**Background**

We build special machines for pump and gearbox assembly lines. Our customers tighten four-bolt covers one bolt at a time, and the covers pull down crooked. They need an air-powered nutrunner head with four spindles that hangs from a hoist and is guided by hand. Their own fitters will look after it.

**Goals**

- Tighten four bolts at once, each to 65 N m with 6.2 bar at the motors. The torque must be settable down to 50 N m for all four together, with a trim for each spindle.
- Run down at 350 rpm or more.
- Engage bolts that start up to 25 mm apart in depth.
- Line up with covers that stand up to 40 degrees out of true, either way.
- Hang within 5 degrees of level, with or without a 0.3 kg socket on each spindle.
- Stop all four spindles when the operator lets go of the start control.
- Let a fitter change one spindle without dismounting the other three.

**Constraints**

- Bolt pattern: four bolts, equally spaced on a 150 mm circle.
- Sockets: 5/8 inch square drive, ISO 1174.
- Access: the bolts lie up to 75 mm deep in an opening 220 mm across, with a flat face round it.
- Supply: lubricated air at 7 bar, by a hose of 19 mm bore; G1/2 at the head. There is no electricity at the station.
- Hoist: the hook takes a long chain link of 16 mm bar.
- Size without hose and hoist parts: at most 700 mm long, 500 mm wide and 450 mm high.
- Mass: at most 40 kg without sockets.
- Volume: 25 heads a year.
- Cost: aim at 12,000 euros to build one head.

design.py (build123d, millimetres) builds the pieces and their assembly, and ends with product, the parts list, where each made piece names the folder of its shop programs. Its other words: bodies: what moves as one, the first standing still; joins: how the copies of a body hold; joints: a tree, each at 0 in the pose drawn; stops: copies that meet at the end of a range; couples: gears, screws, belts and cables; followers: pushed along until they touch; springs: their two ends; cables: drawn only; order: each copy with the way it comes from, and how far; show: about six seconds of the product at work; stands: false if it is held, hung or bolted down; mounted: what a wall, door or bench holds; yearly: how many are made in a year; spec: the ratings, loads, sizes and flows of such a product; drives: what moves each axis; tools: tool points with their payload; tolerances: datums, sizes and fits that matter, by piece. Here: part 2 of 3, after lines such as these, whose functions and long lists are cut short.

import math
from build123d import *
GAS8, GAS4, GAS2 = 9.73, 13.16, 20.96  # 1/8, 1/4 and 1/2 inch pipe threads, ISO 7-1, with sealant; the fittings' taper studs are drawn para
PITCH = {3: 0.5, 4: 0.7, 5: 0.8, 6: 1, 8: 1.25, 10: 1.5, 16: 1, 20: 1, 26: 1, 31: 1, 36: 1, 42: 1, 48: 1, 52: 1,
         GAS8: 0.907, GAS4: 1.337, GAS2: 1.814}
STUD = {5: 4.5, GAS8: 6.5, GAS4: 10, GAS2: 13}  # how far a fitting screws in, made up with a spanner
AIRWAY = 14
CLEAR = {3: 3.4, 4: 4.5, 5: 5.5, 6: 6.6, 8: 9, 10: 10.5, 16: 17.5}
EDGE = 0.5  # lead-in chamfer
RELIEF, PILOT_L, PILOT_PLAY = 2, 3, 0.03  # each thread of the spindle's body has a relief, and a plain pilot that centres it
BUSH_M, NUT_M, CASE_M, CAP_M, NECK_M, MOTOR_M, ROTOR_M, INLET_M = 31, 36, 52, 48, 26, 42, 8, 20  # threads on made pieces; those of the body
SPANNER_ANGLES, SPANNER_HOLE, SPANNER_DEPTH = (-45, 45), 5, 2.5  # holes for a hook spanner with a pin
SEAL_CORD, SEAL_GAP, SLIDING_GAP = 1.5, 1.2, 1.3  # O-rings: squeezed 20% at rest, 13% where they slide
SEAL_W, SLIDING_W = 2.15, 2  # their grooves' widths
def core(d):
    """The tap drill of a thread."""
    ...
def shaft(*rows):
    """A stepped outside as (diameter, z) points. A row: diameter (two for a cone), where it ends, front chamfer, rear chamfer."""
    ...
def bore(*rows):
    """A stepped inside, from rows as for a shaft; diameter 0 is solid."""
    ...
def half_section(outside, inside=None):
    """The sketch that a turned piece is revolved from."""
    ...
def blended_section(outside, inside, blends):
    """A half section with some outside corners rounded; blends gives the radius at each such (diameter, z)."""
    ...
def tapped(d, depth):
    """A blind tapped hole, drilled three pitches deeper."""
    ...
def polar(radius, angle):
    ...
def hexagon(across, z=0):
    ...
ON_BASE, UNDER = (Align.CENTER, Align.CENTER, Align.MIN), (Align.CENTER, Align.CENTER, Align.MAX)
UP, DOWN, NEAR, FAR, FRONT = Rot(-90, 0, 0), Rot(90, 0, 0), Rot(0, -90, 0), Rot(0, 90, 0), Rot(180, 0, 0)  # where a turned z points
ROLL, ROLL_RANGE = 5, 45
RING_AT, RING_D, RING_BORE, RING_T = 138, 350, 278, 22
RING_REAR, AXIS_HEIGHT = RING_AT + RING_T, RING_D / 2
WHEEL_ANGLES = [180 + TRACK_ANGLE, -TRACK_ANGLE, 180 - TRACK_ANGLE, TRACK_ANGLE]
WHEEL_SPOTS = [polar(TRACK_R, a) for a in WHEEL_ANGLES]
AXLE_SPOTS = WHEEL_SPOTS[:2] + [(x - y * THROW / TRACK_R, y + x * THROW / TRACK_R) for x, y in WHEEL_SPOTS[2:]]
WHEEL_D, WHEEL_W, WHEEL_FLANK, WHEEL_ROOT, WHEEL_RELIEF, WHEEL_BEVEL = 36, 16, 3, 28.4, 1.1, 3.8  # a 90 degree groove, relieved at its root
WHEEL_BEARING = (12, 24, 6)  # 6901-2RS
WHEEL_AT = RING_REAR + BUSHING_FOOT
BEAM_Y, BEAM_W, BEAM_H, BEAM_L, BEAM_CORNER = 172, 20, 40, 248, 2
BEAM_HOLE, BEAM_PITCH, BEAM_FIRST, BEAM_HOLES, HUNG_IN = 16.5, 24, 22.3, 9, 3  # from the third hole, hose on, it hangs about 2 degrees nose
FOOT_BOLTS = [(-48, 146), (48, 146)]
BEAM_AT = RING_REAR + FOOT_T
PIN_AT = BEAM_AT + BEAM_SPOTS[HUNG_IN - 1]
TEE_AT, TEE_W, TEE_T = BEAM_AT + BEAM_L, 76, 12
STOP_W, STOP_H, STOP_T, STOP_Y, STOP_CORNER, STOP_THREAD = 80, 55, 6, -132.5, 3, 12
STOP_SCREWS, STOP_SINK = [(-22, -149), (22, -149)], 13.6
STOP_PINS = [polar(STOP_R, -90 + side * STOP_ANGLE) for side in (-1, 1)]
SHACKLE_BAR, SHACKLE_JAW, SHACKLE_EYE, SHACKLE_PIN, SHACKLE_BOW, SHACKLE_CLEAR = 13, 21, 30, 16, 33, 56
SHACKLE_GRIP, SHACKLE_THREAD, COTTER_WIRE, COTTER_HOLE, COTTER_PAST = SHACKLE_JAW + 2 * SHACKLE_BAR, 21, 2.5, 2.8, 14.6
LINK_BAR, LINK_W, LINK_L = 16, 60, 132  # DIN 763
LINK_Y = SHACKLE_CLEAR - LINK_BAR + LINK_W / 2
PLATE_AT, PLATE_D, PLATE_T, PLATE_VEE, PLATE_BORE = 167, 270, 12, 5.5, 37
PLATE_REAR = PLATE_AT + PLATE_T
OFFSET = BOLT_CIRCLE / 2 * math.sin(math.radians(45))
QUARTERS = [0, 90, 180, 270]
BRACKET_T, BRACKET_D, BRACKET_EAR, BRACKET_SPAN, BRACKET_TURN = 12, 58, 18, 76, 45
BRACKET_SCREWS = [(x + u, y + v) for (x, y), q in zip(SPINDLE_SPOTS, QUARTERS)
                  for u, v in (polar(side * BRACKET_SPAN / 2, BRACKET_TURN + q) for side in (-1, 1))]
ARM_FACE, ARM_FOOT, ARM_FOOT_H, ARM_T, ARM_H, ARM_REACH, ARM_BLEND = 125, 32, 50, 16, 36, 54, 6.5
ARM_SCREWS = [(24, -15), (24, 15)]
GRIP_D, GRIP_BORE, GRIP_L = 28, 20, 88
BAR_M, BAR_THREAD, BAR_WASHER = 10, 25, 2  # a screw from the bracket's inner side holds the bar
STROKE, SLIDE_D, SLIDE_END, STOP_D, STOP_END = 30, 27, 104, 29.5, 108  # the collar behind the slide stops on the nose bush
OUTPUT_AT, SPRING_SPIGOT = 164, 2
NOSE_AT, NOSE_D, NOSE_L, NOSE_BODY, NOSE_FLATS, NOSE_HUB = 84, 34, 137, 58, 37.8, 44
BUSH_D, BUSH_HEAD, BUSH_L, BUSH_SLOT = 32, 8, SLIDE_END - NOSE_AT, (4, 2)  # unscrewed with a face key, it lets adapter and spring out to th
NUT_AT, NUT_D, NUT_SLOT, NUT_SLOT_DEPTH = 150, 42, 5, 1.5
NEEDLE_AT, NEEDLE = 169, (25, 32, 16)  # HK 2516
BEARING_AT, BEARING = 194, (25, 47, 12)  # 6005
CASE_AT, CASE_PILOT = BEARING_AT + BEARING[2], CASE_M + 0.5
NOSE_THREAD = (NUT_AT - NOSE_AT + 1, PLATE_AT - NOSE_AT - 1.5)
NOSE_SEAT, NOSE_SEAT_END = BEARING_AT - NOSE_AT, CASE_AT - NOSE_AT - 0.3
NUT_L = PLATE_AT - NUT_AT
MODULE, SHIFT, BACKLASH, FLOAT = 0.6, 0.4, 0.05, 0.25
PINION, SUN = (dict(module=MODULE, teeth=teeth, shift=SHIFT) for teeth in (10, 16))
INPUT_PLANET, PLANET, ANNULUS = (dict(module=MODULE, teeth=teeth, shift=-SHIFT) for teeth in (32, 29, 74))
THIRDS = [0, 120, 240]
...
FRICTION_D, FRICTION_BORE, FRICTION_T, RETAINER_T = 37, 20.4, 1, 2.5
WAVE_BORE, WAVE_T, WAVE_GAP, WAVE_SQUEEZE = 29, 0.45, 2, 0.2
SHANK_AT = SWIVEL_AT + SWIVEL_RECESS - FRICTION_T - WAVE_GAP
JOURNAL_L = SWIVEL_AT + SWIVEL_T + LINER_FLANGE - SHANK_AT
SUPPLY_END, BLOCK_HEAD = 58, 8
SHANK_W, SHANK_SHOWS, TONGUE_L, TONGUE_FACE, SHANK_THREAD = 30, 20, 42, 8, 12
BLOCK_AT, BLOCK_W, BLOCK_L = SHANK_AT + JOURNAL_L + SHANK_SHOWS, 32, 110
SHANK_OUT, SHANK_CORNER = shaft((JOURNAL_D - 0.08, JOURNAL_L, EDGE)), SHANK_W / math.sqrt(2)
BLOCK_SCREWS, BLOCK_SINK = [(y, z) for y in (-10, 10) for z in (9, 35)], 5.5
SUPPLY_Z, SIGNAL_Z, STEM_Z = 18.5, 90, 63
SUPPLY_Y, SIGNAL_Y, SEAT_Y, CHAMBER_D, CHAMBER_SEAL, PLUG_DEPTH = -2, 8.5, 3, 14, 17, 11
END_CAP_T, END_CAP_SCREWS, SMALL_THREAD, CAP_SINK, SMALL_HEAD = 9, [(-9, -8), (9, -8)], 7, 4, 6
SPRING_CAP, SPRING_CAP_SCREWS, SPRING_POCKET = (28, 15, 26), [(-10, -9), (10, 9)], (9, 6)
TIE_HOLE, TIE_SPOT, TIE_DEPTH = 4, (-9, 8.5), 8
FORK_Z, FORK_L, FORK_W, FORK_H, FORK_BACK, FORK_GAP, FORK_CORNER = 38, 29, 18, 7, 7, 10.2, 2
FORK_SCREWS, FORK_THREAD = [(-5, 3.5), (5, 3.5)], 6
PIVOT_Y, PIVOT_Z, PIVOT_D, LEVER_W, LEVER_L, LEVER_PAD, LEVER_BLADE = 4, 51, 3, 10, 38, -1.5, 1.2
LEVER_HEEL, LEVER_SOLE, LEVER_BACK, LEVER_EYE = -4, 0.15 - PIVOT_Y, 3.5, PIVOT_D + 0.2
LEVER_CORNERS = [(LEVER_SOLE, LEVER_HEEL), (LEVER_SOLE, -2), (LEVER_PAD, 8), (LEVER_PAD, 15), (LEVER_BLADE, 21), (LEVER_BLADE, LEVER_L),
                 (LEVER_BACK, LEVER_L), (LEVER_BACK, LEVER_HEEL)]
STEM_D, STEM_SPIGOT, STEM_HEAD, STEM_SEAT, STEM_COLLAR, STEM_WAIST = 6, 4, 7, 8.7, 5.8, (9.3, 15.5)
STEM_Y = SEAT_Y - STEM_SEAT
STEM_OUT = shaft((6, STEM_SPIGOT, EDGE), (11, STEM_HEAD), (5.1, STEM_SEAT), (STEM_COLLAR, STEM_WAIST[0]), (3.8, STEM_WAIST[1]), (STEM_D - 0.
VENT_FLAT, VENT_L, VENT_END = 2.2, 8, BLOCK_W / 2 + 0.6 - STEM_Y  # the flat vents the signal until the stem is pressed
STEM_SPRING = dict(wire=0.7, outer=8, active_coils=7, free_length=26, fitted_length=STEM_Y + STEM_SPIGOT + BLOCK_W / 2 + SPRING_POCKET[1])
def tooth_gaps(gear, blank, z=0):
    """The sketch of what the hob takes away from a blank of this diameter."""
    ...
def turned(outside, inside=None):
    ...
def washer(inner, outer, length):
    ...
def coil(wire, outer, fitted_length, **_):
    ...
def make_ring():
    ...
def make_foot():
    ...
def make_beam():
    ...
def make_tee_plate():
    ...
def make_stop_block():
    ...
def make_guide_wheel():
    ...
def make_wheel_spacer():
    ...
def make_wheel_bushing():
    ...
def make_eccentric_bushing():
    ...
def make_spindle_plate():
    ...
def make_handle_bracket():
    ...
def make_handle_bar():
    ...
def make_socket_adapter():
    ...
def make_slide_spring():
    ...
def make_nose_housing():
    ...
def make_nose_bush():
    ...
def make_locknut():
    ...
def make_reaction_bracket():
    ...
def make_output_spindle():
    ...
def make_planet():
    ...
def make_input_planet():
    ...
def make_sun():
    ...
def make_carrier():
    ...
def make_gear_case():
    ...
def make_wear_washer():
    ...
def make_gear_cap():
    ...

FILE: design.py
def make_neck():
    with BuildPart() as neck:
        revolve(half_section(NECK_OUT, NECK_IN), Axis.Z)
        with Locations(*[Pos(0, 0, NECK_L / 2) * facing * Pos(0, 0, NECK_FLATS / 2) for facing in (UP, DOWN)]):
            Box(NECK_D, NECK_FLAT_W, NECK_D, align=ON_BASE, mode=Mode.SUBTRACT)
            Hole(VENT_D / 2, NECK_FLATS / 2)
    return neck.part


def make_collar():
    with BuildPart() as collar:
        revolve(half_section(COLLAR_OUT, COLLAR_IN), Axis.Z)
        with BuildSketch():
            Circle(COLLAR_D / 2)
            RegularPolygon(COLLAR_HEX / 2, 6, major_radius=False, mode=Mode.SUBTRACT)
        extrude(amount=COLLAR_HEX_Z[1], mode=Mode.SUBTRACT)
    return collar.part


def housing_section():
    return blended_section(HOUSING_OUT, HOUSING_IN, HOUSING_BLENDS)


def make_motor_housing():
    with BuildPart() as housing:
        revolve(housing_section(), Axis.Z)
        with Locations(*[Rot(0, 0, 360 * k / EXHAUST_HOLES) * Pos(HOUSING_D / 2, 0, EXHAUST_Z) * FAR for k in range(EXHAUST_HOLES)]):
            Hole(EXHAUST_HOLE / 2, 4)
        with Locations(*[Rot(0, 0, a) * Pos(HOUSING_D / 2, 0, HOUSING_SPANNER) * FAR for a in SPANNER_ANGLES]):
            Hole(SPANNER_HOLE / 2, 2 * SPANNER_DEPTH)
    return housing.part


def make_exhaust_cover():
    return turned(COVER_OUT, COVER_IN)


def make_cylinder():
    with BuildPart() as cylinder:
        revolve(half_section(CYLINDER_OUT), Axis.Z)
        with Locations((ECCENTRIC, 0)):
            Hole(CYLINDER_BORE / 2)
        with Locations(*[(x, y, CYLINDER_L) for x, y in SCALLOP_SPOTS]):
            Hole(SCALLOP_D / 2, SCALLOP_L)
        with Locations((*DOWEL_SPOT, CYLINDER_L)):
            Hole(DOWEL_WAY / 2, DOWEL_L - DOWEL_SEAT + 1)
        with Locations(*[(0, SLOT_FLOOR, z) for z in SLOT_SPOTS]):
            Box(MOTOR_D, MOTOR_D, SLOT_W, align=(Align.CENTER, Align.MAX, Align.CENTER), mode=Mode.SUBTRACT)
    return cylinder.part


def make_front_end_plate():
    return turned(END_OUT, FRONT_END_IN)


def make_rear_end_plate():
    with BuildPart() as plate:
        revolve(half_section(END_OUT, REAR_END_IN), Axis.Z)
        with Locations(*PORT_SPOTS):
            Hole(PORT_D / 2)
        with BuildSketch():
            SlotArc(Edge.make_line(KIDNEY_SPOT, PORT_SPOTS[0]), KIDNEY_W)
            SlotArc(Edge.make_circle(KIDNEY_R, Plane.XY, *KIDNEY_ANGLES), KIDNEY_W)  # leads air under the vanes
        extrude(amount=KIDNEY_DEPTH, dir=(0, 0, 1), mode=Mode.SUBTRACT)
        with Locations(DOWEL_SPOT):
            Hole(DOWEL_D / 2, DOWEL_SEAT)
    return plate.part


def make_rotor():
    with BuildPart() as rotor:
        revolve(half_section(ROTOR_OUT), Axis.Z)
        extrude(tooth_gaps(PINION, PINION_D), INPUT_PLANET_W, dir=(0, 0, 1), mode=Mode.SUBTRACT)
        with BuildSketch(Plane.XY.offset(ROTOR_BODY[0])):
            with PolarLocations(VANE_FLOOR, len(VANE_ANGLES)):
                Rectangle(ROTOR_D, VANE_SLOT, align=(Align.MIN, Align.CENTER))
        extrude(amount=ROTOR_BODY[1] - ROTOR_BODY[0], mode=Mode.SUBTRACT)
    return rotor.part


def make_vane():
    with BuildPart() as vane:
        with BuildSketch(Plane.XZ):
            Polygon(*VANE_CORNERS, align=None)
        extrude(amount=VANE_T / 2, both=True)
    return vane.part


def make_rotor_spacer():
    return turned(SPACER_OUT, SPACER_IN)


def make_inlet_adaptor():
    with BuildPart() as adaptor:
        revolve(half_section(INLET_OUT, INLET_IN), Axis.Z)
        extrude(hexagon(INLET_HEX), INLET_L, mode=Mode.INTERSECT)
    return adaptor.part


# ================================================================ manifold and main valve

def make_standoff():
    with BuildPart() as standoff:
        revolve(half_section(STANDOFF_OUT), Axis.Z)
        extrude(hexagon(STANDOFF_HEX), STANDOFF_L + STANDOFF_STUD, mode=Mode.INTERSECT)
        with Locations(FRONT):
            tapped(6, STANDOFF_THREAD)
    return standoff.part


def make_manifold():
    with BuildPart() as manifold:
        Box(MANIFOLD_W, MANIFOLD_W, MANIFOLD_L, align=ON_BASE)
        chamfer(manifold.edges().filter_by(Axis.Z), EDGE)
        with Locations((0, 0, MANIFOLD_L)):
            CounterBoreHole(core(GAS2) / 2, GAS2 / 2, PIPE_THREAD, MANIFOLD_L - GALLERY_FLOOR)
        with Locations(*[Rot(0, 0, q) * Pos(MANIFOLD_W / 2, 0, OUTLET_Z) * FAR for q in QUARTERS]):
            Hole(GAS4 / 2, OUTLET_THREAD)
        with Locations(*[Pos(x, y, 0) * FRONT for x, y in STANDOFF_SPOTS]):
            tapped(6, STANDOFF_THREAD)
    return manifold.part


def make_valve_body():
    with BuildPart() as body:
        Box(VALVE_W, VALVE_H, VALVE_L, align=ON_BASE)
        chamfer(body.edges().filter_by(Axis.Z), VALVE_CORNER)
        Cylinder(VALVE_BOSS[0] / 2, VALVE_BOSS[1], align=UNDER)
        with Locations(Pos(0, 0, -VALVE_BOSS[1]) * FRONT):
            CounterBoreHole(core(GAS2) / 2, GAS2 / 2, PIPE_THREAD)
        with Locations((0, 0, GUIDE_Z)):
            CounterSinkHole(PISTON_D / 2, PISTON_D / 2 + EDGE, GUIDE_Z - VALVE_WALL, 90)
        with Locations((0, 0, VALVE_L - SEAL_GAP)):
            CounterSinkHole(GUIDE_D / 2, GUIDE_D / 2 + 0.3, VALVE_L - SEAL_GAP - GUIDE_Z, 90)
        with Locations((0, 0, VALVE_L)):
            Hole(FLANGE_SEAT / 2, SEAL_GAP)
            with Locations(*FLANGE_SCREWS):
                tapped(4, FLANGE_THREAD)
        with Locations(Pos(0, VALVE_H / 2, PILOT_PORT_Z) * UP):
            CounterBoreHole(core(5) / 2, 5 / 2, SIGNAL_THREAD, VALVE_H / 2)
        with Locations(*[Pos(0, y, z) * NEAR for y, z in VALVE_HOLES]):
            Hole(VALVE_HOLE / 2)
        with Locations(*[Pos(-VALVE_W / 2, y, z) * NEAR for y, z in HOLDER_SCREWS]):
            tapped(4, HOLDER_THREAD)
    return body.part


def make_spool():
    return turned(SPOOL_OUT, SPOOL_IN)


def make_spool_spring():
    return coil(**SPOOL_SPRING)


def make_spool_guide():
    return turned(GUIDE_OUT, GUIDE_IN)


def make_seat_pad():
    with BuildPart() as pad:
        Cylinder(PAD_D / 2 - 0.1, PAD_T, align=ON_BASE)
    return pad.part


def make_inlet_pipe():
    with BuildPart() as pipe:
        revolve(half_section(PIPE_OUT), Axis.Z)
        with BuildSketch():
            Circle(FLANGE_D)
            Rectangle(FLANGE_W, FLANGE_W, mode=Mode.SUBTRACT)
        extrude(amount=PIPE_HEX_Z, mode=Mode.SUBTRACT)
        with BuildSketch(Plane.XY.offset(PIPE_HEX_Z)):
            Circle(FLANGE_D)
            RegularPolygon(PIPE_HEX / 2, 6, major_radius=False, mode=Mode.SUBTRACT)
        extrude(amount=PIPE_L - PIPE_HEX_Z, mode=Mode.SUBTRACT)
        with Locations((0, 0, PIPE_L)):
            Hole(AIRWAY / 2, PIPE_L - PIPE_FLOOR)
            CounterBoreHole(core(GAS2) / 2, GAS2 / 2, PIPE_THREAD, PIPE_DEPTH)
        with Locations(FRONT):
            Hole(PAD_D / 2, PAD_T)
        with Locations(*[Rot(0, 0, q) * Pos(PIPE_D / 2, 0, PIPE_PORT_Z) * FAR for q in QUARTERS]):
            Hole(PIPE_PORT / 2, (PIPE_D - PIPE_PORT) / 2 - 1)
        with Locations(*FLANGE_SCREWS):
            Hole(CLEAR[4] / 2)
        with Locations(Pos(0, PIPE_HEX / 2, PIPE_TAP_Z) * UP):
            Hole(5 / 2, PIPE_HEX / 2)
    return pipe.part


def make_regulator_holder():
    with BuildPart() as holder:
        with BuildSketch() as outline:
            Polygon(*HOLDER_CORNERS, align=None)
            fillet(outline.vertices().sort_by(Axis.X)[:-2], HOLDER_CORNER)
        extrude(amount=HOLDER_T, dir=(0, 0, 1))
        with Locations(REGULATOR_SPOT):
            Hole(HOLDER_BORE / 2)
        with Locations(*[(-VALVE_W / 2, y, 0) for y, _ in HOLDER_SCREWS]):
            Box(HOLDER_T, *HOLDER_TAB, align=(Align.MAX, Align.CENTER, Align.MAX))
        with Locations(*[Pos(-VALVE_W / 2, y, VALVE_AT + z - HOLDER_AT) * NEAR for y, z in HOLDER_SCREWS]):
            Hole(CLEAR[4] / 2)
    return holder.part


# ================================================================ swivel and start handle

def make_swivel_housing():
    with BuildPart() as housing:
        revolve(half_section(SWIVEL_OUT, SWIVEL_IN), Axis.Z)
        with Locations(*SWIVEL_SPOTS):
            Hole(CLEAR[8] / 2)
    return housing.part


def make_swivel_liner():
    return turned(LINER_OUT, LINER_IN)


def make_friction_washer():
    return washer(FRICTION_BORE, FRICTION_D, FRICTION_T)


def make_retainer():
    return washer(CLEAR[6], FRICTION_D, RETAINER_T)


def make_swivel_shank():
    shoulder = JOURNAL_L + SHANK_SHOWS
    with BuildPart() as shank:
        revolve(half_section(SHANK_OUT), Axis.Z)
        with Locations((0, 0, JOURNAL_L)):
            Box(SHANK_W, SHANK_W, SHANK_SHOWS + TONGUE_L, align=ON_BASE)
        with Locations((TONGUE_FACE, 0, shoulder)):
            Box(SHANK_W, SHANK_W, TONGUE_L, align=(Align.MAX, Align.CENTER, Align.MIN), mode=Mode.SUBTRACT)  # leaves the tongue
        with Locations(*[Pos(TONGUE_FACE, y, shoulder + z) * NEAR for y, z in BLOCK_SCREWS]):
            Hole(4 / 2)
        with Locations(FRONT):
            tapped(6, SHANK_THREAD)
    return shank.part


def make_start_block():
    half = BLOCK_W / 2
    with BuildPart() as block:
        Box(BLOCK_W, BLOCK_W, BLOCK_L, align=ON_BASE)
        chamfer(block.edges().filter_by(Axis.Z), EDGE)
        with Locations((TONGUE_FACE, 0, 0)):
            Box(BLOCK_W, BLOCK_W, TONGUE_L + EDGE, align=(Align.MIN, Align.CENTER, Align.MIN), mode=Mode.SUBTRACT)
        with Locations(*[Pos(-half, y, z) * NEAR for y, z in BLOCK_SCREWS]):
            CounterBoreHole(CLEAR[4] / 2, BLOCK_HEAD / 2, BLOCK_SINK)
        with Locations(Pos(0, -half, STEM_Z) * DOWN):
            CounterBoreHole(STEM_D / 2, CHAMBER_D / 2, half + SEAT_Y)
            Hole(CHAMBER_SEAL / 2, SEAL_GAP)
        with Locations(Pos(0, SUPPLY_Y, 0) * FRONT):
            CounterBoreHole(core(8) / 2, 8 / 2, PLUG_DEPTH, SUPPLY_END)
        with Locations((0, SIGNAL_Y, BLOCK_L)):
            CounterBoreHole(core(8) / 2, 8 / 2, PLUG_DEPTH, BLOCK_L - STEM_Z)
        for z, y in ((SUPPLY_Z, SUPPLY_Y), (SIGNAL_Z, SIGNAL_Y)):
            with Locations(Pos(0, -half, z) * DOWN):
                CounterBoreHole(core(5) / 2, 5 / 2, SIGNAL_THREAD, half + y)
        with Locations(*[(x, y, BLOCK_L) for x, y in END_CAP_SCREWS]):
            tapped(4, SMALL_THREAD + 1)
        with Locations(*[Pos(x, -half, STEM_Z + z) * DOWN for x, z in SPRING_CAP_SCREWS]):
            tapped(3, SMALL_THREAD)
        with Locations(*[Pos(x, half, FORK_Z + z) * UP for x, z in FORK_SCREWS]):
            tapped(3, FORK_THREAD)
    return block.part


def make_end_cap():
    with BuildPart() as cap:
        Box(BLOCK_W, BLOCK_W, END_CAP_T, align=ON_BASE)
        chamfer(cap.edges().filter_by(Axis.Z), EDGE)
        with Locations(*[(x, y, END_CAP_T) for x, y in END_CAP_SCREWS]):
            CounterBoreHole(CLEAR[4] / 2, BLOCK_HEAD / 2, CAP_SINK)
    return cap.part


def make_spring_cap():
    with BuildPart() as cap:
        Box(*SPRING_CAP, align=(Align.CENTER, Align.MAX, Align.CENTER))
        with Locations(UP):
            Hole(SPRING_POCKET[0] / 2, SPRING_POCKET[1])
        with Locations(*[Pos(x, -SPRING_CAP[1], z) * DOWN for x, z in SPRING_CAP_SCREWS]):
            CounterBoreHole(CLEAR[3] / 2, SMALL_HEAD / 2, CAP_SINK)
        with Locations(Pos(-SPRING_CAP[0] / 2, *TIE_SPOT) * NEAR):
            Hole(TIE_HOLE / 2, TIE_DEPTH)
    return cap.part


def make_lever_fork():
    with BuildPart() as fork:
        Box(FORK_W, FORK_H, FORK_L, align=(Align.CENTER, Align.MIN, Align.MIN))
        with BuildSketch(Plane.XZ):
            with Locations((0, FORK_BACK)):
                RectangleRounded(FORK_GAP, FORK_L, FORK_CORNER, align=(Align.CENTER, Align.MIN))
        extrude(amount=-FORK_H, mode=Mode.SUBTRACT)
        with Locations(*[Pos(x, FORK_H, z) * UP for x, z in FORK_SCREWS]):
            Hole(CLEAR[3] / 2)
        with Locations(Pos(0, PIVOT_Y, PIVOT_Z - FORK_Z) * NEAR):
            Hole(PIVOT_D / 2)
    return fork.part


def make_start_lever():
    with BuildPart() as lever:
        with BuildSketch(Plane.YZ):
            Polygon(*LEVER_CORNERS, align=None)
            Circle(LEVER_EYE / 2, mode=Mode.SUBTRACT)
        extrude(amount=LEVER_W / 2, both=True)
    return lever.part


def make_valve_stem():
    with BuildPart() as stem:
        revolve(half_section(STEM_OUT), Axis.Z)
        with Locations((VENT_FLAT, 0, VENT_END)):
            Box(STEM_D, STEM_D, VENT_L, align=(Align.MIN, Align.CENTER, Align.MAX), mode=Mode.SUBTRACT)
    return stem.part


def make_stem_spring():
    return coil(**STEM_SPRING)


# ================================================================ bought parts

def cap_screw(d, length, low=False):
    head, key = {3: (5.5, 2.5), 4: (7, 3), 5: (8.5, 4), 6: (10, 5), 8: (13, 5 if low else 6), 10: (16, 8)}[d]
    height = 5 if low else d
    with BuildPart() as screw:
        revolve(half_section([(across, z - length) for across, z in shaft((d, length, d / 10), (head, length + height, 0, d / 10))]), Axis.Z)
        extrude(hexagon(key, height), -0.55 * height, mode=Mode.SUBTRACT)
    return screw.part


def countersunk_screw(d, length, key):
    with BuildPart() as screw:
        revolve(half_section([(across, z - length) for across, z in shaft((d, length - 0.62 * d, d / 10), ((d, 2.24 * d), length))]), Axis.Z)
        extrude(hexagon(key), -0.44 * d, mode=Mode.SUBTRACT)
    return screw.part

def button_screw(d, length):
    head, height, key = {3: (5.7, 1.65, 2), 6: (10.5, 3.3, 4), 8: (14, 4.4, 5)}[d]
    with BuildPart() as screw:
        with BuildSketch(Plane.XZ):
            with BuildLine():
                Polyline((0.62 * key, height), (0, height), (0, -length), (0.4 * d, -length), (d / 2, d / 10 - length), (d / 2, 0), (head / 2, 0), (head / 2, height / 6))
                RadiusArc((head / 2, height / 6), (0.62 * key, height), -0.6 * head)
            make_face()
        revolve(axis=Axis.Z)
        extrude(hexagon(key, height), -0.6 * height, mode=Mode.SUBTRACT)
    return screw.part


def set_screw(d, length):
    with BuildPart() as screw:
        Cylinder(d / 2, length, align=UNDER)
        extrude(hexagon(d / 2), -0.4 * d, mode=Mode.SUBTRACT)
    return screw.part


def hex_body(across, height, hole=0):
    with BuildPart() as body:
        revolve(half_section(shaft((across * 1.2, height, across / 10, across / 10)), bore((hole, height))), Axis.Z)
        extrude(hexagon(across), height, mode=Mode.INTERSECT)
    return body.part


def hex_bolt(d, length, across, head):
    top = hex_body(across, head)
    with BuildPart() as bolt:
        add(top)
        Cylinder(d / 2, length, align=UNDER)
        chamfer(bolt.edges().sort_by(Axis.Z)[0], 1)
    return bolt.part


def dowel(d, length):
    return turned(shaft((d, length, d / 10, d / 10)))


def spring_pin(d, length):
    return turned(shaft((d, length, d / 10, d / 10)), bore((d / 2, length)))


def o_ring(inner, cord):
    with BuildPart() as ring:
        Torus((inner + cord) / 2, cord / 2)
    return ring.part


def bearing_rings(inner, outer, width):
    race = inner + 0.32 * (outer - inner)
    return washer(inner, race, width), turned(shaft((outer, width, 0.3, 0.3)), bore((race + 0.6, width)))


def make_circlip():
    with BuildPart() as clip:
        with BuildSketch():
            with Locations((-0.6, 0)):
                Circle(14.4)
            with GridLocations(0, 6, 1, 2):
                with Locations((13.7, 0)):
                    Circle(2.4)
                    Circle(1, mode=Mode.SUBTRACT)
            Circle(CLIP_GROOVE / 2, mode=Mode.SUBTRACT)
            Rectangle(20, 2, align=(Align.MIN, Align.CENTER), mode=Mode.SUBTRACT)
        extrude(amount=CLIP_T)
    return clip.part


def make_grease_nipple():
    with BuildPart() as nipple:
        Cylinder(6 / 2, 4, align=UNDER)
        extrude(hexagon(7), 3)
        with Locations((0, 0, 3)):
            Cone(1, 2.5, 1.5, align=UNDER, mode=Mode.SUBTRACT)
    return nipple.part


def make_screen():
    length = SCREEN_L + SCREEN_RIM[1]
    with BuildPart() as screen:
        revolve(half_section(shaft((SCREEN_D, SCREEN_L), (SCREEN_RIM[0], length)), bore((0, 0.6), (SCREEN_D - 1, length))), Axis.Z)
        with Locations((0, 0), *[polar(3.5, 60 * k) for k in range(6)]):
            Hole(1.55)  # wire mesh
    return screen.part


def make_silencer():
    with BuildPart() as silencer:
        with BuildSketch():
            Circle(COVER_BORE / 2 - 0.05)
            Circle(HOUSING_D / 2, mode=Mode.SUBTRACT)
            with PolarLocations(HOUSING_D / 2, EXHAUST_HOLES):
                Circle(1.5, mode=Mode.SUBTRACT)  # the pores of the mesh
        extrude(amount=SILENCER_W)
    return silencer.part


def make_wave_washer():
    """Three waves, drawn a little higher than the gap that it is squeezed into."""
    rise = (WAVE_GAP + WAVE_SQUEEZE - WAVE_T) / 2
    with BuildLine() as rims:
        for d in (WAVE_BORE, FRICTION_D):
            Spline(*[(*polar(d / 2, a), rise * (1 - math.cos(math.radians(3 * a)))) for a in range(0, 360, 15)], periodic=True)
    with BuildPart() as spring:
        extrude(Face.make_surface_from_curves(*rims.edges()), WAVE_T, dir=(0, 0, 1))
    return spring.part


def make_shackle():
    """The bow stands along y over the pin, which lies along x."""
    eye, radius = (SHACKLE_JAW + SHACKLE_BAR) / 2, (SHACKLE_BOW + SHACKLE_BAR) / 2 - 0.5
    centre, foot = SHACKLE_CLEAR - SHACKLE_BOW / 2, SHACKLE_PIN / 2 + 3
    reach = math.hypot(eye, centre - foot)
    x, y = polar(radius, math.degrees(math.atan2(foot - centre, eye) + math.acos(radius / reach)))
    with BuildPart() as shackle:
        with BuildLine() as path:
            leg = Line((eye, foot), (x, centre + y))
            ThreePointArc((x, centre + y), (0, centre + radius), (-x, centre + y))
            Line((-x, centre + y), (-eye, foot))
        with BuildSketch(Plane(leg @ 0, z_dir=leg % 0)):
            Circle(SHACKLE_BAR / 2 - 0.5)
        sweep(path=path.wire())
        with Locations(Pos(eye, 0, 0) * FAR, Pos(-eye, 0, 0) * FAR):
            Cylinder(SHACKLE_EYE / 2, SHACKLE_BAR)
        with Locations(FAR):
            Hole((SHACKLE_PIN + 0.2) / 2)
    return shackle.part


def make_shackle_bolt():
    blank = hex_bolt(SHACKLE_PIN, SHACKLE_GRIP + SHACKLE_THREAD, 24, 10)
    with BuildPart() as bolt:
        add(blank)
        with Locations(Pos(0, 0, -SHACKLE_GRIP - COTTER_PAST) * UP):
            Hole(COTTER_HOLE / 2)
    return bolt.part


def make_spring_cotter():
    """Its straight leg passes through the bolt along y; the other springs round it."""
    with BuildPart() as cotter:
        with BuildLine() as path:
            FilletPolyline((0, -14), (0, 22), (9, 22), (5, 10.5), (10.3, 0), (5, -10.5), (8, -15), radius=3)
        with BuildSketch(Plane((0, -14, 0), z_dir=(0, 1, 0))):
            Circle(COTTER_WIRE / 2)
        sweep(path=path.wire())
    return cotter.part


def make_link():
    """Its lower bend is centred on the origin; it lies in the y-z plane."""
    with BuildPart() as link:
        with BuildSketch(Plane.YZ):
            with Locations(((LINK_L - LINK_W) / 2, 0)):
                SlotOverall(LINK_L, LINK_W)
                SlotOverall(LINK_L - 2 * LINK_BAR, LINK_W - 2 * LINK_BAR, mode=Mode.SUBTRACT)
        extrude(amount=LINK_BAR / 2, both=True)
        fillet(link.edges().filter_by(Axis.X, reverse=True), LINK_BAR / 2 - 0.1)
    return link.part


def make_grip():
    return turned(shaft((GRIP_D, GRIP_L, EDGE, EDGE)), bore((GRIP_BORE - 0.4, GRIP_L)))


WAY = {5: 2.5, GAS8: 5, GAS4: 8, GAS2: AIRWAY}
HEX = {5: 10, GAS8: 11, GAS4: 17, GAS2: 22}


def fitting_foot(thread, height):
    """A fitting's stud and hexagon, added to the piece being built."""
    Cylinder(thread / 2, STUD[thread], align=UNDER)
    extrude(hexagon(HEX[thread]), height)


def push_in_elbow(thread, tube, rise, reach):
    """Screws in along -z; the tube leaves along +x."""
    body = tube + 4.5
    with BuildPart() as elbow:
        fitting_foot(thread, tube / 2)
        Cylinder(body / 2 - 0.6, rise, align=ON_BASE)
        with Locations(Pos(-body / 2, 0, rise) * FAR):
            Cylinder(body / 2, reach + body / 2 - 2, align=ON_BASE)
            Cylinder(body / 2 - 1, reach + body / 2, align=ON_BASE)
        fillet(elbow.edges().filter_by(GeomType.CIRCLE).filter_by(lambda e: abs(e.radius - body / 2) < 1e-6).sort_by(Axis.X)[0], 0.5)
        with Locations((0, 0, rise)):
            Cylinder(WAY[thread] / 2, rise + STUD[thread], align=UNDER, mode=Mode.SUBTRACT)
        with Locations(Pos(-WAY[thread] / 2 - 0.3, 0, rise) * FAR):
            Cylinder(tube / 2 + 0.05, 2 * reach, align=ON_BASE, mode=Mode.SUBTRACT)
    return elbow.part


def make_outlet_elbow():
    plain = push_in_elbow(GAS4, FEED_TUBE, OUTLET_RISE, FEED_REACH)
    with BuildPart() as elbow:
        add(plain)
        extrude(hexagon(9, TRIM_Z - 1), TRIM_GLAND + 1)
        with Locations((0, 0, TRIM_Z + TRIM_GLAND)):
            Hole(TRIM_STEM / 2 + 0.03, TRIM_GLAND)
    return elbow.part


def make_trim_needle():
    knob = fluted(shaft((11, 5, EDGE, EDGE)), bore((0, 5)), 12)
    with BuildPart() as needle:
        Cylinder(TRIM_STEM / 2, TRIM_GLAND + 2, align=ON_BASE)
        with Locations((0, 0, TRIM_GLAND + 2)):
            add(knob)
    return needle.part


def make_straight_fitting():
    with BuildPart() as fitting:
        fitting_foot(5, 6)
        Cylinder(4.8, STRAIGHT_L - 2, align=ON_BASE)
        Cylinder(4.2, STRAIGHT_L, align=ON_BASE)
        with Locations((0, 0, STRAIGHT_L)):
            CounterBoreHole(WAY[5] / 2, PILOT_TUBE / 2 + 0.05, STRAIGHT_L - 5)
    return fitting.part


def street_elbow(thread, size, rise, reach):
    """A bar-stock elbow: screws in along -z, and is tapped toward +x."""
    with BuildPart() as elbow:
        with Locations((-size / 2, 0, rise)):
            Box(size / 2 + reach, size, size, align=(Align.MIN, Align.CENTER, Align.CENTER))
        fillet(elbow.edges().filter_by(Axis.X), size / 6)
        with Locations((0, 0, rise)):
            Cylinder(thread / 2, rise + STUD[thread], align=UNDER)
            Cylinder(WAY[thread] / 2, rise + STUD[thread], align=UNDER, mode=Mode.SUBTRACT)
        with Locations(Pos(reach, 0, rise) * FAR):
            CounterBoreHole(WAY[thread] / 2 + 0.2, thread / 2, STUD[thread] + 1, reach + WAY[thread] / 2 + 0.2)
    return elbow.part


KNEE_RISE, KNEE_L = 4, 15
KNEE_END = Pos(0, 0, KNEE_RISE) * Rot(0, 45, 0) * Pos(0, 0, KNEE_L)


def make_knee():
    with BuildPart() as knee:
        fitting_foot(GAS8, 2)
        with Locations((0, 0, KNEE_RISE)):
            Sphere(5.9)
        with Locations(KNEE_END):
            Cylinder(5.5, KNEE_L, align=UNDER)
            Cylinder(GAS8 / 2, STUD[GAS8], align=ON_BASE)
            with Locations((0, 0, -KNEE_L - 1)):
                Cylinder(WAY[GAS8] / 2 - 0.2, 2 * KNEE_L, align=ON_BASE, mode=Mode.SUBTRACT)
        with Locations((0, 0, KNEE_RISE + 1)):
            Cylinder(WAY[GAS8] / 2, 2 * KNEE_L, align=UNDER, mode=Mode.SUBTRACT)
    return knee.part


DUMP_W, DUMP_L = 18, 30


def make_quick_exhaust():
    """Its inlet faces -z, its outlet -y, its exhaust +x."""
    with BuildPart() as valve:
        Box(DUMP_L, DUMP_W, DUMP_W, align=ON_BASE)
        chamfer(valve.edges(), 1)
        with Locations((7, 0, DUMP_W / 2)):
            Box(2, DUMP_W + 1, DUMP_W + 1)
        with Locations(FRONT):
            CounterBoreHole(WAY[GAS8] / 2, GAS8 / 2, STUD[GAS8] + 0.5, 14)
        with Locations(Pos(-5, -DUMP_W / 2, 11) * DOWN):
            Hole(5 / 2, SIGNAL_THREAD + 4)
        with Locations(Pos(DUMP_L / 2, 0, DUMP_W / 2) * FAR):
            Hole(4, 5)
    return valve.part


def make_regulator():
    with BuildPart() as regulator:
        with BuildSketch():
            RectangleRounded(REGULATOR_W, REGULATOR_W, 5)
        extrude(amount=REGULATOR_L)
        chamfer(regulator.edges().group_by(Axis.Z)[-1], 1)
        Cylinder(16 / 2, 15, align=UNDER)
        Cylinder(3, 26, align=UNDER)
        with Locations(Pos(0, REGULATOR_W / 2, REGULATOR_PORTS[0]) * UP):
            CounterBoreHole(1.5, 5 / 2, SIGNAL_THREAD, REGULATOR_W / 2)
        with Locations(Pos(0, -REGULATOR_W / 2, REGULATOR_PORTS[1]) * DOWN):
            CounterBoreHole(1.5, GAS8 / 2, STUD[GAS8] + 1, REGULATOR_W / 2)
        with Locations((0, 0, sum(REGULATOR_PORTS) / 2)):
            Cylinder(2, REGULATOR_PORTS[1] - REGULATOR_PORTS[0] + 4, mode=Mode.SUBTRACT)
    return regulator.part


def fluted(outside, inside, flutes):
    diameter, length = max(d for d, _ in outside), outside[-1][1]
    with BuildPart() as knob:
        revolve(half_section(outside, inside), Axis.Z)
        with PolarLocations(diameter / 2 + 0.4, flutes):
            Cylinder(1, length, align=ON_BASE, mode=Mode.SUBTRACT)
    return knob.part


def make_nipple():
    with BuildPart() as nipple:
        with Locations((0, 0, NIPPLE_GAP / 2)):
            Cylinder(GAS2 / 2, NIPPLE_GAP + 2 * STUD[GAS2])
        extrude(hexagon(HEX[GAS2], 3), NIPPLE_GAP - 6)
        Hole(AIRWAY / 2)
    return nipple.part


def make_hose_barb():
    with BuildPart() as barb:
        fitting_foot(GAS2, BARB_HEX)
        revolve(half_section(shaft((HOSE_BORE, BARB_HEX + 20), ((HOSE_BORE + 1, HOSE_BORE - 1), BARB_HEX + HOSE_END_L - 2))), Axis.Z)
        Hole(AIRWAY / 2)
    return barb.part


# ================================================================ where things stand

def at(frame, z, x=0, y=0, turn=0):
    return frame * Location((x, y, z), (0, 0, turn))


def port(frame, origin, out, toward):
    """A fitting's place: its z leaves the port along out, its x points toward."""
    return frame * Plane(origin, x_dir=toward, z_dir=out).location


FRAME = Pos(0, 0, AXIS_HEIGHT) * Plane.YZ.location
CLUSTER = FRAME * Rot(0, 0, ROLL)
SECTORS = [CLUSTER * Rot(0, 0, q) for q in QUARTERS]
SPINDLES = [at(sector, 0, -OFFSET, OFFSET) for sector in SECTORS]
UPRIGHTS = [spindle * Rot(0, 0, -q) for spindle, q in zip(SPINDLES, QUARTERS)]
SQUARE_TURNS = [45, 55, 45, 35]
BEAM_LINE = at(FRAME, 0, y=BEAM_Y)
HANG = at(BEAM_LINE, PIN_AT, y=(BEAM_HOLE - SHACKLE_PIN) / 2)
BLOCK = at(BEAM_LINE, BLOCK_AT)
ARMS = [at(sector, PLATE_REAR, -ARM_FACE) for sector in SECTORS[::2]]
VALVE = at(CLUSTER, VALVE_AT)
REGULATOR = at(CLUSTER, REGULATOR_AT, *REGULATOR_SPOT)

# The wheels of each train stand in mesh: the ring's teeth are turned with the output.
TRAINS = [spindle * Rot(0, 0, turn) for spindle, turn in zip(SPINDLES, SQUARE_TURNS)]
CASES = [at(train, CASE_AT, turn=half + 180 / ANNULUS["teeth"]) for train, half in zip(TRAINS, (0, 180, 180, 0))]  # every nipple faces the far side
NIPPLES = [at(case, GREASE_Z, CASE_D / 2) * FAR for case in CASES]
INPUT_PLANETS, PLANETS = ([at(train, z, x, y, a + (180 - a * ANNULUS["teeth"]) / gear["teeth"]) for train in TRAINS for (x, y), a in zip(spots, THIRDS)]
                          for gear, z, spots in ((INPUT_PLANET, STAGE1_AT, INPUT_SPOTS), (PLANET, STAGE2_AT, PLANET_SPOTS)))
VANES = [at(train * Rot(0, 0, a), CYLINDER_AT + (CYLINDER_L - VANE_L) / 2, vane_tip(a)) for train in TRAINS for a in VANE_ANGLES]

STREETS = [port(s, (0, 0, INLET_AT + INLET_L), (0, 0, 1), (0, -1, 0)) for s in SPINDLES]
INLET_ELBOWS = [port(s, (STREET_REACH, 0, STREET_RISE), (1, 0, 0), (0, 0, -1)) for s in STREETS]
OUTLET_ELBOWS = [port(s, (-MANIFOLD_W / 2, 0, MANIFOLD_AT + OUTLET_Z), (-1, 0, 0), (0, 0.27, 1)) for s in SECTORS]
REGULATOR_IN = port(REGULATOR, (0, REGULATOR_W / 2, REGULATOR_PORTS[0]), (0, 1, 0), (0, 0, 1))
REGULATOR_OUT = port(REGULATOR, (0, -REGULATOR_W / 2, REGULATOR_PORTS[1]), (0, -1, 0), (0, 0, 1))
SMALL_STREET, PILOT_STREET = (5, 10, 7, 8), (GAS8, 13, 6.5, 9)
KNEE = port(REGULATOR_OUT, (PILOT_STREET[3], 0, PILOT_STREET[2]), (1, 0, 0), (0, 0, -1))
DUMP = KNEE * KNEE_END * Rot(0, 0, 180)
STRAIGHTS = [port(BLOCK, (0, -BLOCK_W / 2, SUPPLY_Z), (0, -1, 0), (1, 0, 0)), port(BLOCK, (0, -BLOCK_W / 2, SIGNAL_Z), (0, -1, 0), (1, 0, 0)),
             port(REGULATOR_IN, (SMALL_STREET[3], 0, SMALL_STREET[2]), (1, 0, 0), (0, 0, 1))]
PILOT_ELBOWS = [port(CLUSTER, (0, PIPE_HEX / 2, PIPE_AT + PIPE_TAP_Z), (0, 1, 0), (0, 0, 1)),
                port(DUMP, (-5, -DUMP_W / 2, 11), (0, -1, 0), (-1, 0, 0)),
                port(VALVE, (0, VALVE_H / 2, PILOT_PORT_Z), (0, 1, 0), (0, 0, 1))]

if __name__ == "__main__":
    ring, foot, beam, tee_plate, stop_block, bushing = make_ring(), make_foot(), make_beam(), make_tee_plate(), make_stop_block(), make_wheel_bushing()
    wheel, wheel_spacer, (wheel_inner, wheel_outer) = make_guide_wheel(), make_wheel_spacer(), bearing_rings(*WHEEL_BEARING)
    handle_bracket, handle_bar, grip, bar_screw, bar_washer = make_handle_bracket(), make_handle_bar(), make_grip(), cap_screw(BAR_M, 40), washer(10.5, 20, BAR_WASHER)
    adapter, slide_spring, eccentric, grease_nipple = make_socket_adapter(), make_slide_spring(), make_eccentric_bushing(), make_grease_nipple()
    nose, bush, locknut, bracket, output = make_nose_housing(), make_nose_bush(), make_locknut(), make_reaction_bracket(), make_output_spindle()
    needle, cup, circlip, thrust_washer = *(washer(d + 0.03, *rest) for d, *rest in (NEEDLE, CUP)), make_circlip(), washer(*THRUST)
    (output_inner, output_outer), (rotor_inner, rotor_outer) = bearing_rings(*BEARING), bearing_rings(*ROTOR_BEARING)
    planet, input_planet, pin, input_pin, sun, carrier = make_planet(), make_input_planet(), dowel(PIN_D, PIN_L), dowel(PIN_D, INPUT_PIN_L), make_sun(), make_carrier()
    case, wear_washer, cap, neck, collar = make_gear_case(), make_wear_washer(), make_gear_cap(), make_neck(), make_collar()
    housing, cover, cylinder, front_end, rear_end = make_motor_housing(), make_exhaust_cover(), make_cylinder(), make_front_end_plate(), make_rear_end_plate()
    rotor, vane, spacer, rotor_nut, motor_dowel = make_rotor(), make_vane(), make_rotor_spacer(), hex_body(13, 6.8, ROTOR_M), spring_pin(DOWEL_D, DOWEL_L)
    silencer, inlet, screen, inlet_seal, motor_seal = make_silencer(), make_inlet_adaptor(), make_screen(), o_ring(18, SEAL_CORD), o_ring(36.5, SEAL_CORD)
    standoff, street = make_standoff(), street_elbow(GAS4, STREET_SIZE, STREET_RISE, STREET_REACH)
    inlet_elbow, outlet_elbow, trim_needle = push_in_elbow(GAS4, FEED_TUBE, INLET_RISE, FEED_REACH), make_outlet_elbow(), make_trim_needle()
    pilot_elbow, straight, hose_clamp = push_in_elbow(5, PILOT_TUBE, PILOT_RISE, PILOT_REACH), make_straight_fitting(), washer(HOSE_D - 0.4, HOSE_D + 1, CLAMP_W)
    m16_bolt, m16_nut, m16_washer, m8_washer = hex_bolt(16, 65, 24, 10), hex_body(24, 14.8, 16), washer(17, 30, 3), washer(8.4, 16, 1.6)
    wheel_screw, stop_pin, bracket_screw, arm_screw, swivel_screw = button_screw(8, 35), cap_screw(8, 10), cap_screw(8, 25), cap_screw(8, 40), cap_screw(8, 30, low=True)
    stop_screw, standoff_screw, flange_screw, gallery_plug = countersunk_screw(6, 16, 4), cap_screw(6, 20), cap_screw(4, 12), set_screw(8, 8)
    block_screw, holder_screw, end_screw, spring_cap_screw, fork_screw = cap_screw(4, 25), cap_screw(4, 8), cap_screw(4, 12), cap_screw(3, 16), button_screw(3, 12)
    shackle_side = SHACKLE_GRIP / 2
    rotor_bearings, wheel_bearings = (CYLINDER_AT - WEB - ROTOR_BEARING[2], REAR_END_AT + WEB), (WHEEL_AT, WHEEL_AT + WHEEL_W - WHEEL_BEARING[2])

    assembly = Compound(children=[
        HANG * Pos(0, LINK_Y, 0) * make_link(),  # Hoist link-1
        HANG * make_shackle(),  # Shackle-1
        HANG * Pos(-shackle_side, 0, 0) * NEAR * make_shackle_bolt(),  # Shackle bolt-1
        HANG * Pos(shackle_side, 0, 0) * FAR * hex_body(24, 13, SHACKLE_PIN),  # Shackle nut-1
        HANG * Pos(shackle_side + COTTER_PAST, 0, 0) * FAR * make_spring_cotter(),  # Spring cotter-1
        at(FRAME, RING_AT) * ring,  # Ring-1
        at(FRAME, RING_REAR) * foot,  # Foot-1
        at(BEAM_LINE, BEAM_AT) * beam,  # Beam-1
        at(BEAM_LINE, TEE_AT) * tee_plate,  # Tee plate-1
        *[at(FRAME, BEAM_AT + 3, x, y) * Rot(0, 0, 30) * m16_bolt for x, y in FOOT_BOLTS],  # Foot bolt
        *[at(FRAME, z, x, y) * m16_washer for z in (BEAM_AT, RING_AT - 3) for x, y in FOOT_BOLTS],  # Foot washer
        *[at(FRAME, RING_AT - 3, x, y, 30) * FRONT * m16_nut for x, y in FOOT_BOLTS],  # Foot nut
        at(FRAME, RING_REAR, y=STOP_Y) * stop_block,  # Stop block-1
        *[at(FRAME, RING_REAR + STOP_T, x, y) * stop_screw for x, y in STOP_SCREWS],  # Stop block screw
        *[at(FRAME, RING_REAR, x, y) * bushing for x, y in WHEEL_SPOTS[:2]],  # Wheel bushing
        *[at(FRAME, RING_REAR, x, y, a + 90) * eccentric for (x, y), a in zip(WHEEL_SPOTS[2:], WHEEL_ANGLES[2:])],  # Eccentric bushing
        *[at(FRAME, z, x, y) * wheel_inner for x, y in WHEEL_SPOTS for z in wheel_bearings],  # Wheel bearing inner
        *[at(FRAME, z, x, y) * wheel_outer for x, y in WHEEL_SPOTS for z in wheel_bearings],  # Wheel bearing outer
        *[at(FRAME, WHEEL_AT + WHEEL_BEARING[2], x, y) * wheel_spacer for x, y in WHEEL_SPOTS],  # Wheel spacer
        *[at(FRAME, WHEEL_AT, x, y) * wheel for x, y in WHEEL_SPOTS],  # Guide wheel
        *[at(FRAME, WHEEL_AT + WHEEL_W, x, y) * m8_washer for x, y in AXLE_SPOTS],  # Wheel washer
        *[at(FRAME, WHEEL_AT + WHEEL_W + 1.6, x, y) * wheel_screw for x, y in AXLE_SPOTS],  # Wheel screw

        at(CLUSTER, PLATE_AT) * make_spindle_plate(),  # Spindle plate-1
        *[at(CLUSTER, PLATE_AT, x, y) * FRONT * stop_pin for x, y in STOP_PINS],  # Roll stop screw
        *[arm * handle_bracket for arm in ARMS],  # Handle bracket
        *[at(arm, ARM_FOOT, x, y) * arm_screw for arm in ARMS for x, y in ARM_SCREWS],  # Handle screw
        *[at(arm, ARM_REACH) * NEAR * handle_bar for arm in ARMS],  # Handle bar
        *[at(arm, ARM_REACH, ARM_T) * FAR * bar_washer for arm in ARMS],  # Bar washer
        *[at(arm, ARM_REACH, ARM_T + BAR_WASHER) * FAR * bar_screw for arm in ARMS],  # Bar screw
        *[at(arm, ARM_REACH) * NEAR * grip for arm in ARMS],  # Grip
        *[at(s, PLATE_REAR, turn=BRACKET_TURN) * bracket for s in SPINDLES],  # Reaction bracket
        *[at(CLUSTER, PLATE_REAR + BRACKET_T, x, y) * bracket_screw for x, y in BRACKET_SCREWS],  # Bracket screw
        *[at(s, NUT_AT) * locknut for s in SPINDLES],  # Locknut

        *[t * adapter for t in TRAINS],  # Socket adapter
        *[at(t, STOP_END) * slide_spring for t in TRAINS],  # Slide spring
        *[at(s, NOSE_AT, turn=BRACKET_TURN) * nose for s in SPINDLES],  # Nose housing
        *[at(s, NOSE_AT) * bush for s in SPINDLES],  # Nose bush
        *[at(s, NEEDLE_AT) * needle for s in SPINDLES],  # Needle bearing
        *[at(t, OUTPUT_AT) * output for t in TRAINS],  # Output spindle
        *[at(t, BEARING_AT) * output_inner for t in TRAINS],  # Output bearing inner
        *[at(t, BEARING_AT) * output_outer for t in TRAINS],  # Output bearing outer
        *[at(t, BEARING_AT - CLIP_T) * circlip for t in TRAINS],  # Circlip
        *[place * case for place in CASES],  # Gear case
        *[place * grease_nipple for place in NIPPLES],  # Grease nipple
        *[place * planet for place in PLANETS],  # Planet
        *[at(place, z) * cup for place in PLANETS for z in CUP_SPOTS],  # Planet bearing
        *[at(place, -FLOAT - PIN_SEAT) * pin for place in PLANETS],  # Planet pin
        *[place * input_planet for place in INPUT_PLANETS],  # Input planet
        *[at(place, (INPUT_PLANET_W - CUP[2]) / 2) * cup for place in INPUT_PLANETS],  # Input bearing
        *[at(place, -FLOAT - PIN_SEAT) * input_pin for place in INPUT_PLANETS],  # Input pin
        *[at(t, STAGE2_AT, turn=SUN_TURN) * sun for t in TRAINS],  # Sun
        *[at(t, OUTPUT_AT + OUTPUT_L) * thrust_washer for t in TRAINS],  # Thrust washer
        *[at(t, CARRIER_AT) * carrier for t in TRAINS],  # Carrier
        *[at(s, WEAR_AT) * wear_washer for s in SPINDLES],  # Wear washer
        *[at(s, CAP_AT) * cap for s in SPINDLES],  # Gear cap
        *[at(s, NECK_AT) * neck for s in UPRIGHTS],  # Neck
        *[at(s, COLLAR_AT) * collar for s in UPRIGHTS],  # Collar
        *[at(s, COVER_AT) * cover for s in SPINDLES],  # Exhaust cover
        *[at(s, HOUSING_AT) * housing for s in UPRIGHTS],  # Motor housing
        *[at(s, HOUSING_AT + SILENCER_Z) * silencer for s in SPINDLES],  # Silencer
        *[at(s, HOUSING_AT + MOTOR_SEAL_Z + SEAL_W / 2) * motor_seal for s in SPINDLES],  # Motor seal
        *[at(t, MOTOR_AT) * front_end for t in TRAINS],  # Front end plate
        *[at(t, CYLINDER_AT) * cylinder for t in TRAINS],  # Cylinder
        *[at(t, REAR_END_AT) * rear_end for t in TRAINS],  # Rear end plate
        *[at(t, REAR_END_AT + DOWEL_SEAT - DOWEL_L, *DOWEL_SPOT) * motor_dowel for t in TRAINS],  # Motor dowel
        *[at(t, STAGE1_AT) * rotor for t in TRAINS],  # Rotor
        *[place * vane for place in VANES],  # Vane
        *[at(t, z) * rotor_inner for t in TRAINS for z in rotor_bearings],  # Rotor bearing inner
        *[at(t, z) * rotor_outer for t in TRAINS for z in rotor_bearings],  # Rotor bearing outer
        *[at(t, STAGE1_AT + z) * spacer for t in TRAINS for z in (ROTOR_BODY[1], ROTOR_NUT_Z - SPACER_L)],  # Rotor spacer
        *[at(t, STAGE1_AT + ROTOR_NUT_Z) * rotor_nut for t in TRAINS],  # Rotor nut
        *[at(s, INLET_AT) * inlet for s in SPINDLES],  # Inlet adaptor
        *[at(s, INLET_AT + INLET_SPIGOT - SEAL_W / 2) * inlet_seal for s in SPINDLES],  # Inlet seal
        *[at(s, HOUSING_AT + SCREEN_Z - SCREEN_L) * screen for s in SPINDLES],  # Inlet screen
        *[place * street for place in STREETS],  # Street elbow
        *[place * inlet_elbow for place in INLET_ELBOWS],  # Inlet elbow

        *[at(CLUSTER, PLATE_REAR, x, y) * standoff for x, y in STANDOFF_SPOTS],  # Standoff
        *[at(CLUSTER, PLATE_AT, x, y) * FRONT * standoff_screw for x, y in STANDOFF_SPOTS],  # Standoff screw
        at(CLUSTER, MANIFOLD_AT) * make_manifold(),  # Manifold-1
        *[place * outlet_elbow for place in OUTLET_ELBOWS],  # Outlet elbow
        *[at(place, TRIM_Z) * trim_needle for place in OUTLET_ELBOWS],  # Trim needle
        at(CLUSTER, MANIFOLD_AT + MANIFOLD_L, turn=30) * make_nipple(),  # Nipple-1
        VALVE * make_valve_body(),  # Valve body-1
        at(VALVE, VALVE_WALL) * make_spool_spring(),  # Spool spring-1
        at(VALVE, SPOOL_Z) * make_spool(),  # Spool-1
        at(VALVE, SPOOL_Z + SPOOL_SEAL_Z + SLIDING_W / 2) * o_ring(35, SEAL_CORD),  # Spool seal-1
        at(VALVE, GUIDE_Z) * make_spool_guide(),  # Spool guide-1
        at(VALVE, GUIDE_Z + GUIDE_SEAL_Z + SLIDING_W / 2) * o_ring(SPOOL_D, SEAL_CORD),  # Bore seal-1
        at(VALVE, GUIDE_Z + GUIDE_SEAL_Z + SEAL_W / 2) * o_ring(39, SEAL_CORD),  # Guide seal-1
        at(VALVE, VALVE_L - SEAL_GAP / 2) * o_ring(GUIDE_D, SEAL_CORD),  # Flange seal-1
        at(CLUSTER, PIPE_AT) * make_inlet_pipe(),  # Inlet pipe-1
        at(CLUSTER, PIPE_AT) * make_seat_pad(),  # Seat pad-1
        *[at(CLUSTER, HOLDER_AT, x, y) * flange_screw for x, y in FLANGE_SCREWS],  # Flange screw
        at(CLUSTER, BARB_AT) * make_hose_barb(),  # Hose barb-1
        at(CLUSTER, BARB_AT + BARB_HEX) * washer(HOSE_BORE, HOSE_D, HOSE_END_L),  # Hose end-1
        *[at(CLUSTER, BARB_AT + BARB_HEX + z) * hose_clamp for z in CLAMP_SPOTS],  # Hose clamp
        at(CLUSTER, HOLDER_AT) * make_regulator_holder(),  # Regulator holder-1
        *[at(VALVE, z, -VALVE_W / 2 - HOLDER_T, y) * NEAR * holder_screw for y, z in HOLDER_SCREWS],  # Holder screw
        REGULATOR * make_regulator(),  # Regulator-1
        at(REGULATOR, -HOLDER_T) * FRONT * fluted(shaft((22, 14, 0, 1)), bore((16, 14)), 8),  # Regulator nut-1
        at(REGULATOR, -HOLDER_T - 14.5) * FRONT * fluted(shaft((21, 14, EDGE, 1)), bore((6.06, 8.5), (0, 14)), 16),  # Regulator knob-1
        REGULATOR_IN * street_elbow(*SMALL_STREET),  # Signal elbow-1
        REGULATOR_OUT * street_elbow(*PILOT_STREET),  # Pilot street elbow-1
        KNEE * make_knee(),  # Knee-1
        DUMP * make_quick_exhaust(),  # Quick exhaust valve-1
        *[place * straight for place in STRAIGHTS],  # Straight fitting
        *[place * pilot_elbow for place in PILOT_ELBOWS],  # Pilot elbow

        at(BEAM_LINE, SWIVEL_AT) * make_swivel_housing(),  # Swivel housing-1
        *[at(BEAM_LINE, SWIVEL_AT + SWIVEL_T, x, y) * swivel_screw for x, y in SWIVEL_SPOTS[::2]],  # Swivel screw
        at(BEAM_LINE, SWIVEL_AT + SWIVEL_T + LINER_FLANGE - LINER_L) * make_swivel_liner(),  # Swivel liner-1
        at(BEAM_LINE, SHANK_AT + WAVE_GAP) * make_friction_washer(),  # Friction washer-1
        at(BEAM_LINE, SHANK_AT - WAVE_SQUEEZE / 2) * make_wave_washer(),  # Wave washer-1
        at(BEAM_LINE, SHANK_AT - RETAINER_T) * make_retainer(),  # Retainer-1
        at(BEAM_LINE, SHANK_AT - RETAINER_T) * FRONT * button_screw(6, 12),  # Retainer screw-1
        at(BEAM_LINE, SHANK_AT) * make_swivel_shank(),  # Swivel shank-1
        BLOCK * make_start_block(),  # Start block-1
        *[at(BLOCK, z, BLOCK_SINK - BLOCK_W / 2, y) * NEAR * block_screw for y, z in BLOCK_SCREWS],  # Block screw
        at(BLOCK, 0.5, y=SUPPLY_Y) * FRONT * gallery_plug,  # Gallery plug-1
        at(BLOCK, BLOCK_L - 0.5, y=SIGNAL_Y) * gallery_plug,  # Gallery plug-2
        at(BLOCK, BLOCK_L) * make_end_cap(),  # End cap-1
        *[at(BLOCK, BLOCK_L + END_CAP_T - CAP_SINK, x, y) * end_screw for x, y in END_CAP_SCREWS],  # End cap screw
        at(BLOCK, STEM_Z, y=STEM_Y) * UP * make_valve_stem(),  # Valve stem-1
        at(BLOCK, STEM_Z, y=SEAT_Y - (STEM_SEAT - STEM_HEAD) / 2) * UP * o_ring(5, 2),  # Seat seal-1
        at(BLOCK, STEM_Z, y=-BLOCK_W / 2 - SPRING_POCKET[1]) * UP * make_stem_spring(),  # Stem spring-1
        at(BLOCK, STEM_Z, y=(SEAL_GAP - BLOCK_W) / 2) * UP * o_ring(14, SEAL_CORD),  # Chamber seal-1
        at(BLOCK, STEM_Z, y=-BLOCK_W / 2) * make_spring_cap(),  # Spring cap-1
        *[at(BLOCK, STEM_Z + z, x, CAP_SINK - BLOCK_W / 2 - SPRING_CAP[1]) * DOWN * spring_cap_screw for x, z in SPRING_CAP_SCREWS],  # Spring cap screw

        at(BLOCK, FORK_Z, y=BLOCK_W / 2) * make_lever_fork(),  # Lever fork-1
        *[at(BLOCK, FORK_Z + z, x, BLOCK_W / 2 + FORK_H) * UP * fork_screw for x, z in FORK_SCREWS],  # Fork screw
        at(BLOCK, PIVOT_Z, y=BLOCK_W / 2 + PIVOT_Y) * make_start_lever(),  # Start lever-1
        at(BLOCK, PIVOT_Z, -FORK_W / 2, BLOCK_W / 2 + PIVOT_Y) * FAR * spring_pin(PIVOT_D, FORK_W),  # Lever pin-1
    ])

# ================================================================ product

def spot(frame, x=0, y=0, z=0):
    return [round(v, 4) for v in (frame * Pos(x, y, z)).position]


def way(frame, x=0, y=0, z=0):
    return [round(v, 6) for v in ((frame * Pos(x, y, z)).position - frame.position).normalized()]


def thread(male, d, start, end, pitch=None):
    start, end = ([0, 0, p] if not isinstance(p, tuple) else list(p) for p in (start, end))
    return {"male": male, "d": d, "pitch": pitch or PITCH[d], "from": start, "to": end}


def stud(d):
    return thread(True, d, 0, -STUD[d])


def street_threads(d, _, rise, reach):
    return [stud(d), thread(False, d, (reach, 0, rise), (reach - STUD[d] - 1, 0, rise))]


def made(name, material, finish, *threads):
    return {name: {"folder": name.lower().replace(" ", "_"), "material": material, "finish": finish, **({"threads": list(threads)} if threads else {})}}


def bought(name, finish, material, grams, *threads):
    return {"bought": name, "finish": finish, "material": material, "grams": grams, **({"threads": list(threads)} if threads else {})}


def copies(name, *numbers):
    return [f"{name}-{n}" for n in numbers]


def of(k, *names, each=1):
    """The copies of these pieces that belong to spindle k."""
    return [f"{name}-{each * (k - 1) + j + 1}" for name in names for j in range(each)]


def put(names, direction=None, travel=None, **more):
    return {"put": [names] if isinstance(names, str) else names, **({"from": direction, "travel": travel} if direction else {}), **more}


def group(name, *steps):
    return {"group": name, "steps": list(steps)}


def tube(d, finish, *points):
    """points: body, frame, place and heading in that frame."""
    return {"d": d, "finish": finish, "through": [[body, spot(frame, *place), way(frame, *heading)] for body, frame, place, heading in points]}


S355, C45, ALLOY, CASE_STEEL, STAINLESS = "structural steel S355", "steel C45", "alloy steel 42CrMo4", "case-hardening steel 16MnCr5", "stainless steel 303"
ALU, BRONZE, SPRING, ACETAL = "aluminium 6061-T6", "phosphor bronze", "spring steel", "acetal (POM)"
BLACK, ZINC, BRIGHT, PALE, RED = "blackened steel", "zinc steel", "aluminium", "#e4e2ec plastic", "#b8336a rubber"
FOUR, REAR, AHEAD, TOP, BELOW = (1, 2, 3, 4), [1, 0, 0], [-1, 0, 0], [0, 0, 1], [0, 0, -1]
REGULATOR_NAME, SHACKLE_NAME = "miniature panel air regulator 0-8 bar, with back-flow", "bolt-type anchor shackle 1/2 inch, 2 t"
TRIM_NAME, CUP_NAME = "long push-in swivel elbow R1/4 taper x 3/8 tube, with self-locking needle throttle", "drawn cup needle bearing HK 0810"
FREE_RPM, STALL_NM, SUPPLY_BAR, MOTOR_BAR = 19000, 65, 7, 6.2

pieces = {
    **made("Ring", ALU, BRIGHT), **made("Foot", S355, ZINC), **made("Beam", S355, ZINC), **made("Tee plate", S355, ZINC), **made("Stop block", S355, ZINC),
    **made("Wheel bushing", STAINLESS, "stainless steel"), **made("Eccentric bushing", STAINLESS, "stainless steel"),
    **made("Spindle plate", C45, ZINC), **made("Handle bracket", ALU, BRIGHT), **made("Handle bar", ALU, BRIGHT),
    **made("Reaction bracket", C45, BLACK), **made("Locknut", C45, BLACK, thread(False, NUT_M, 0, NUT_L)),
    **made("Socket adapter", ALLOY, BLACK), **made("Slide spring", SPRING, "steel"),
    **made("Nose housing", ALLOY, BLACK, thread(True, NUT_M, *NOSE_THREAD), thread(False, BUSH_M, BUSH_HEAD, BUSH_L),
           thread(False, CASE_M, NOSE_L - PILOT_L, NOSE_SEAT_END + RELIEF)),  # M31 and M52 are left-handed; listed without their hand
    **made("Nose bush", BRONZE, "bronze", thread(True, BUSH_M, BUSH_L, BUSH_HEAD + RELIEF)), **made("Output spindle", CASE_STEEL, "steel"),
    **made("Gear case", ALLOY, BLACK, thread(True, CASE_M, 0, CASE_THREAD), thread(False, CAP_M, CASE_L - PILOT_L, CASE_TEETH + RELIEF),
           thread(False, 6, (CASE_D / 2, 0, GREASE_Z), (ANNULUS_ROOT / 2, 0, GREASE_Z))),
    **made("Planet", CASE_STEEL, "steel"), **made("Input planet", CASE_STEEL, "steel"), **made("Sun", CASE_STEEL, "steel"),
    **made("Carrier", CASE_STEEL, "steel"), **made("Wear washer", SPRING, "steel"),
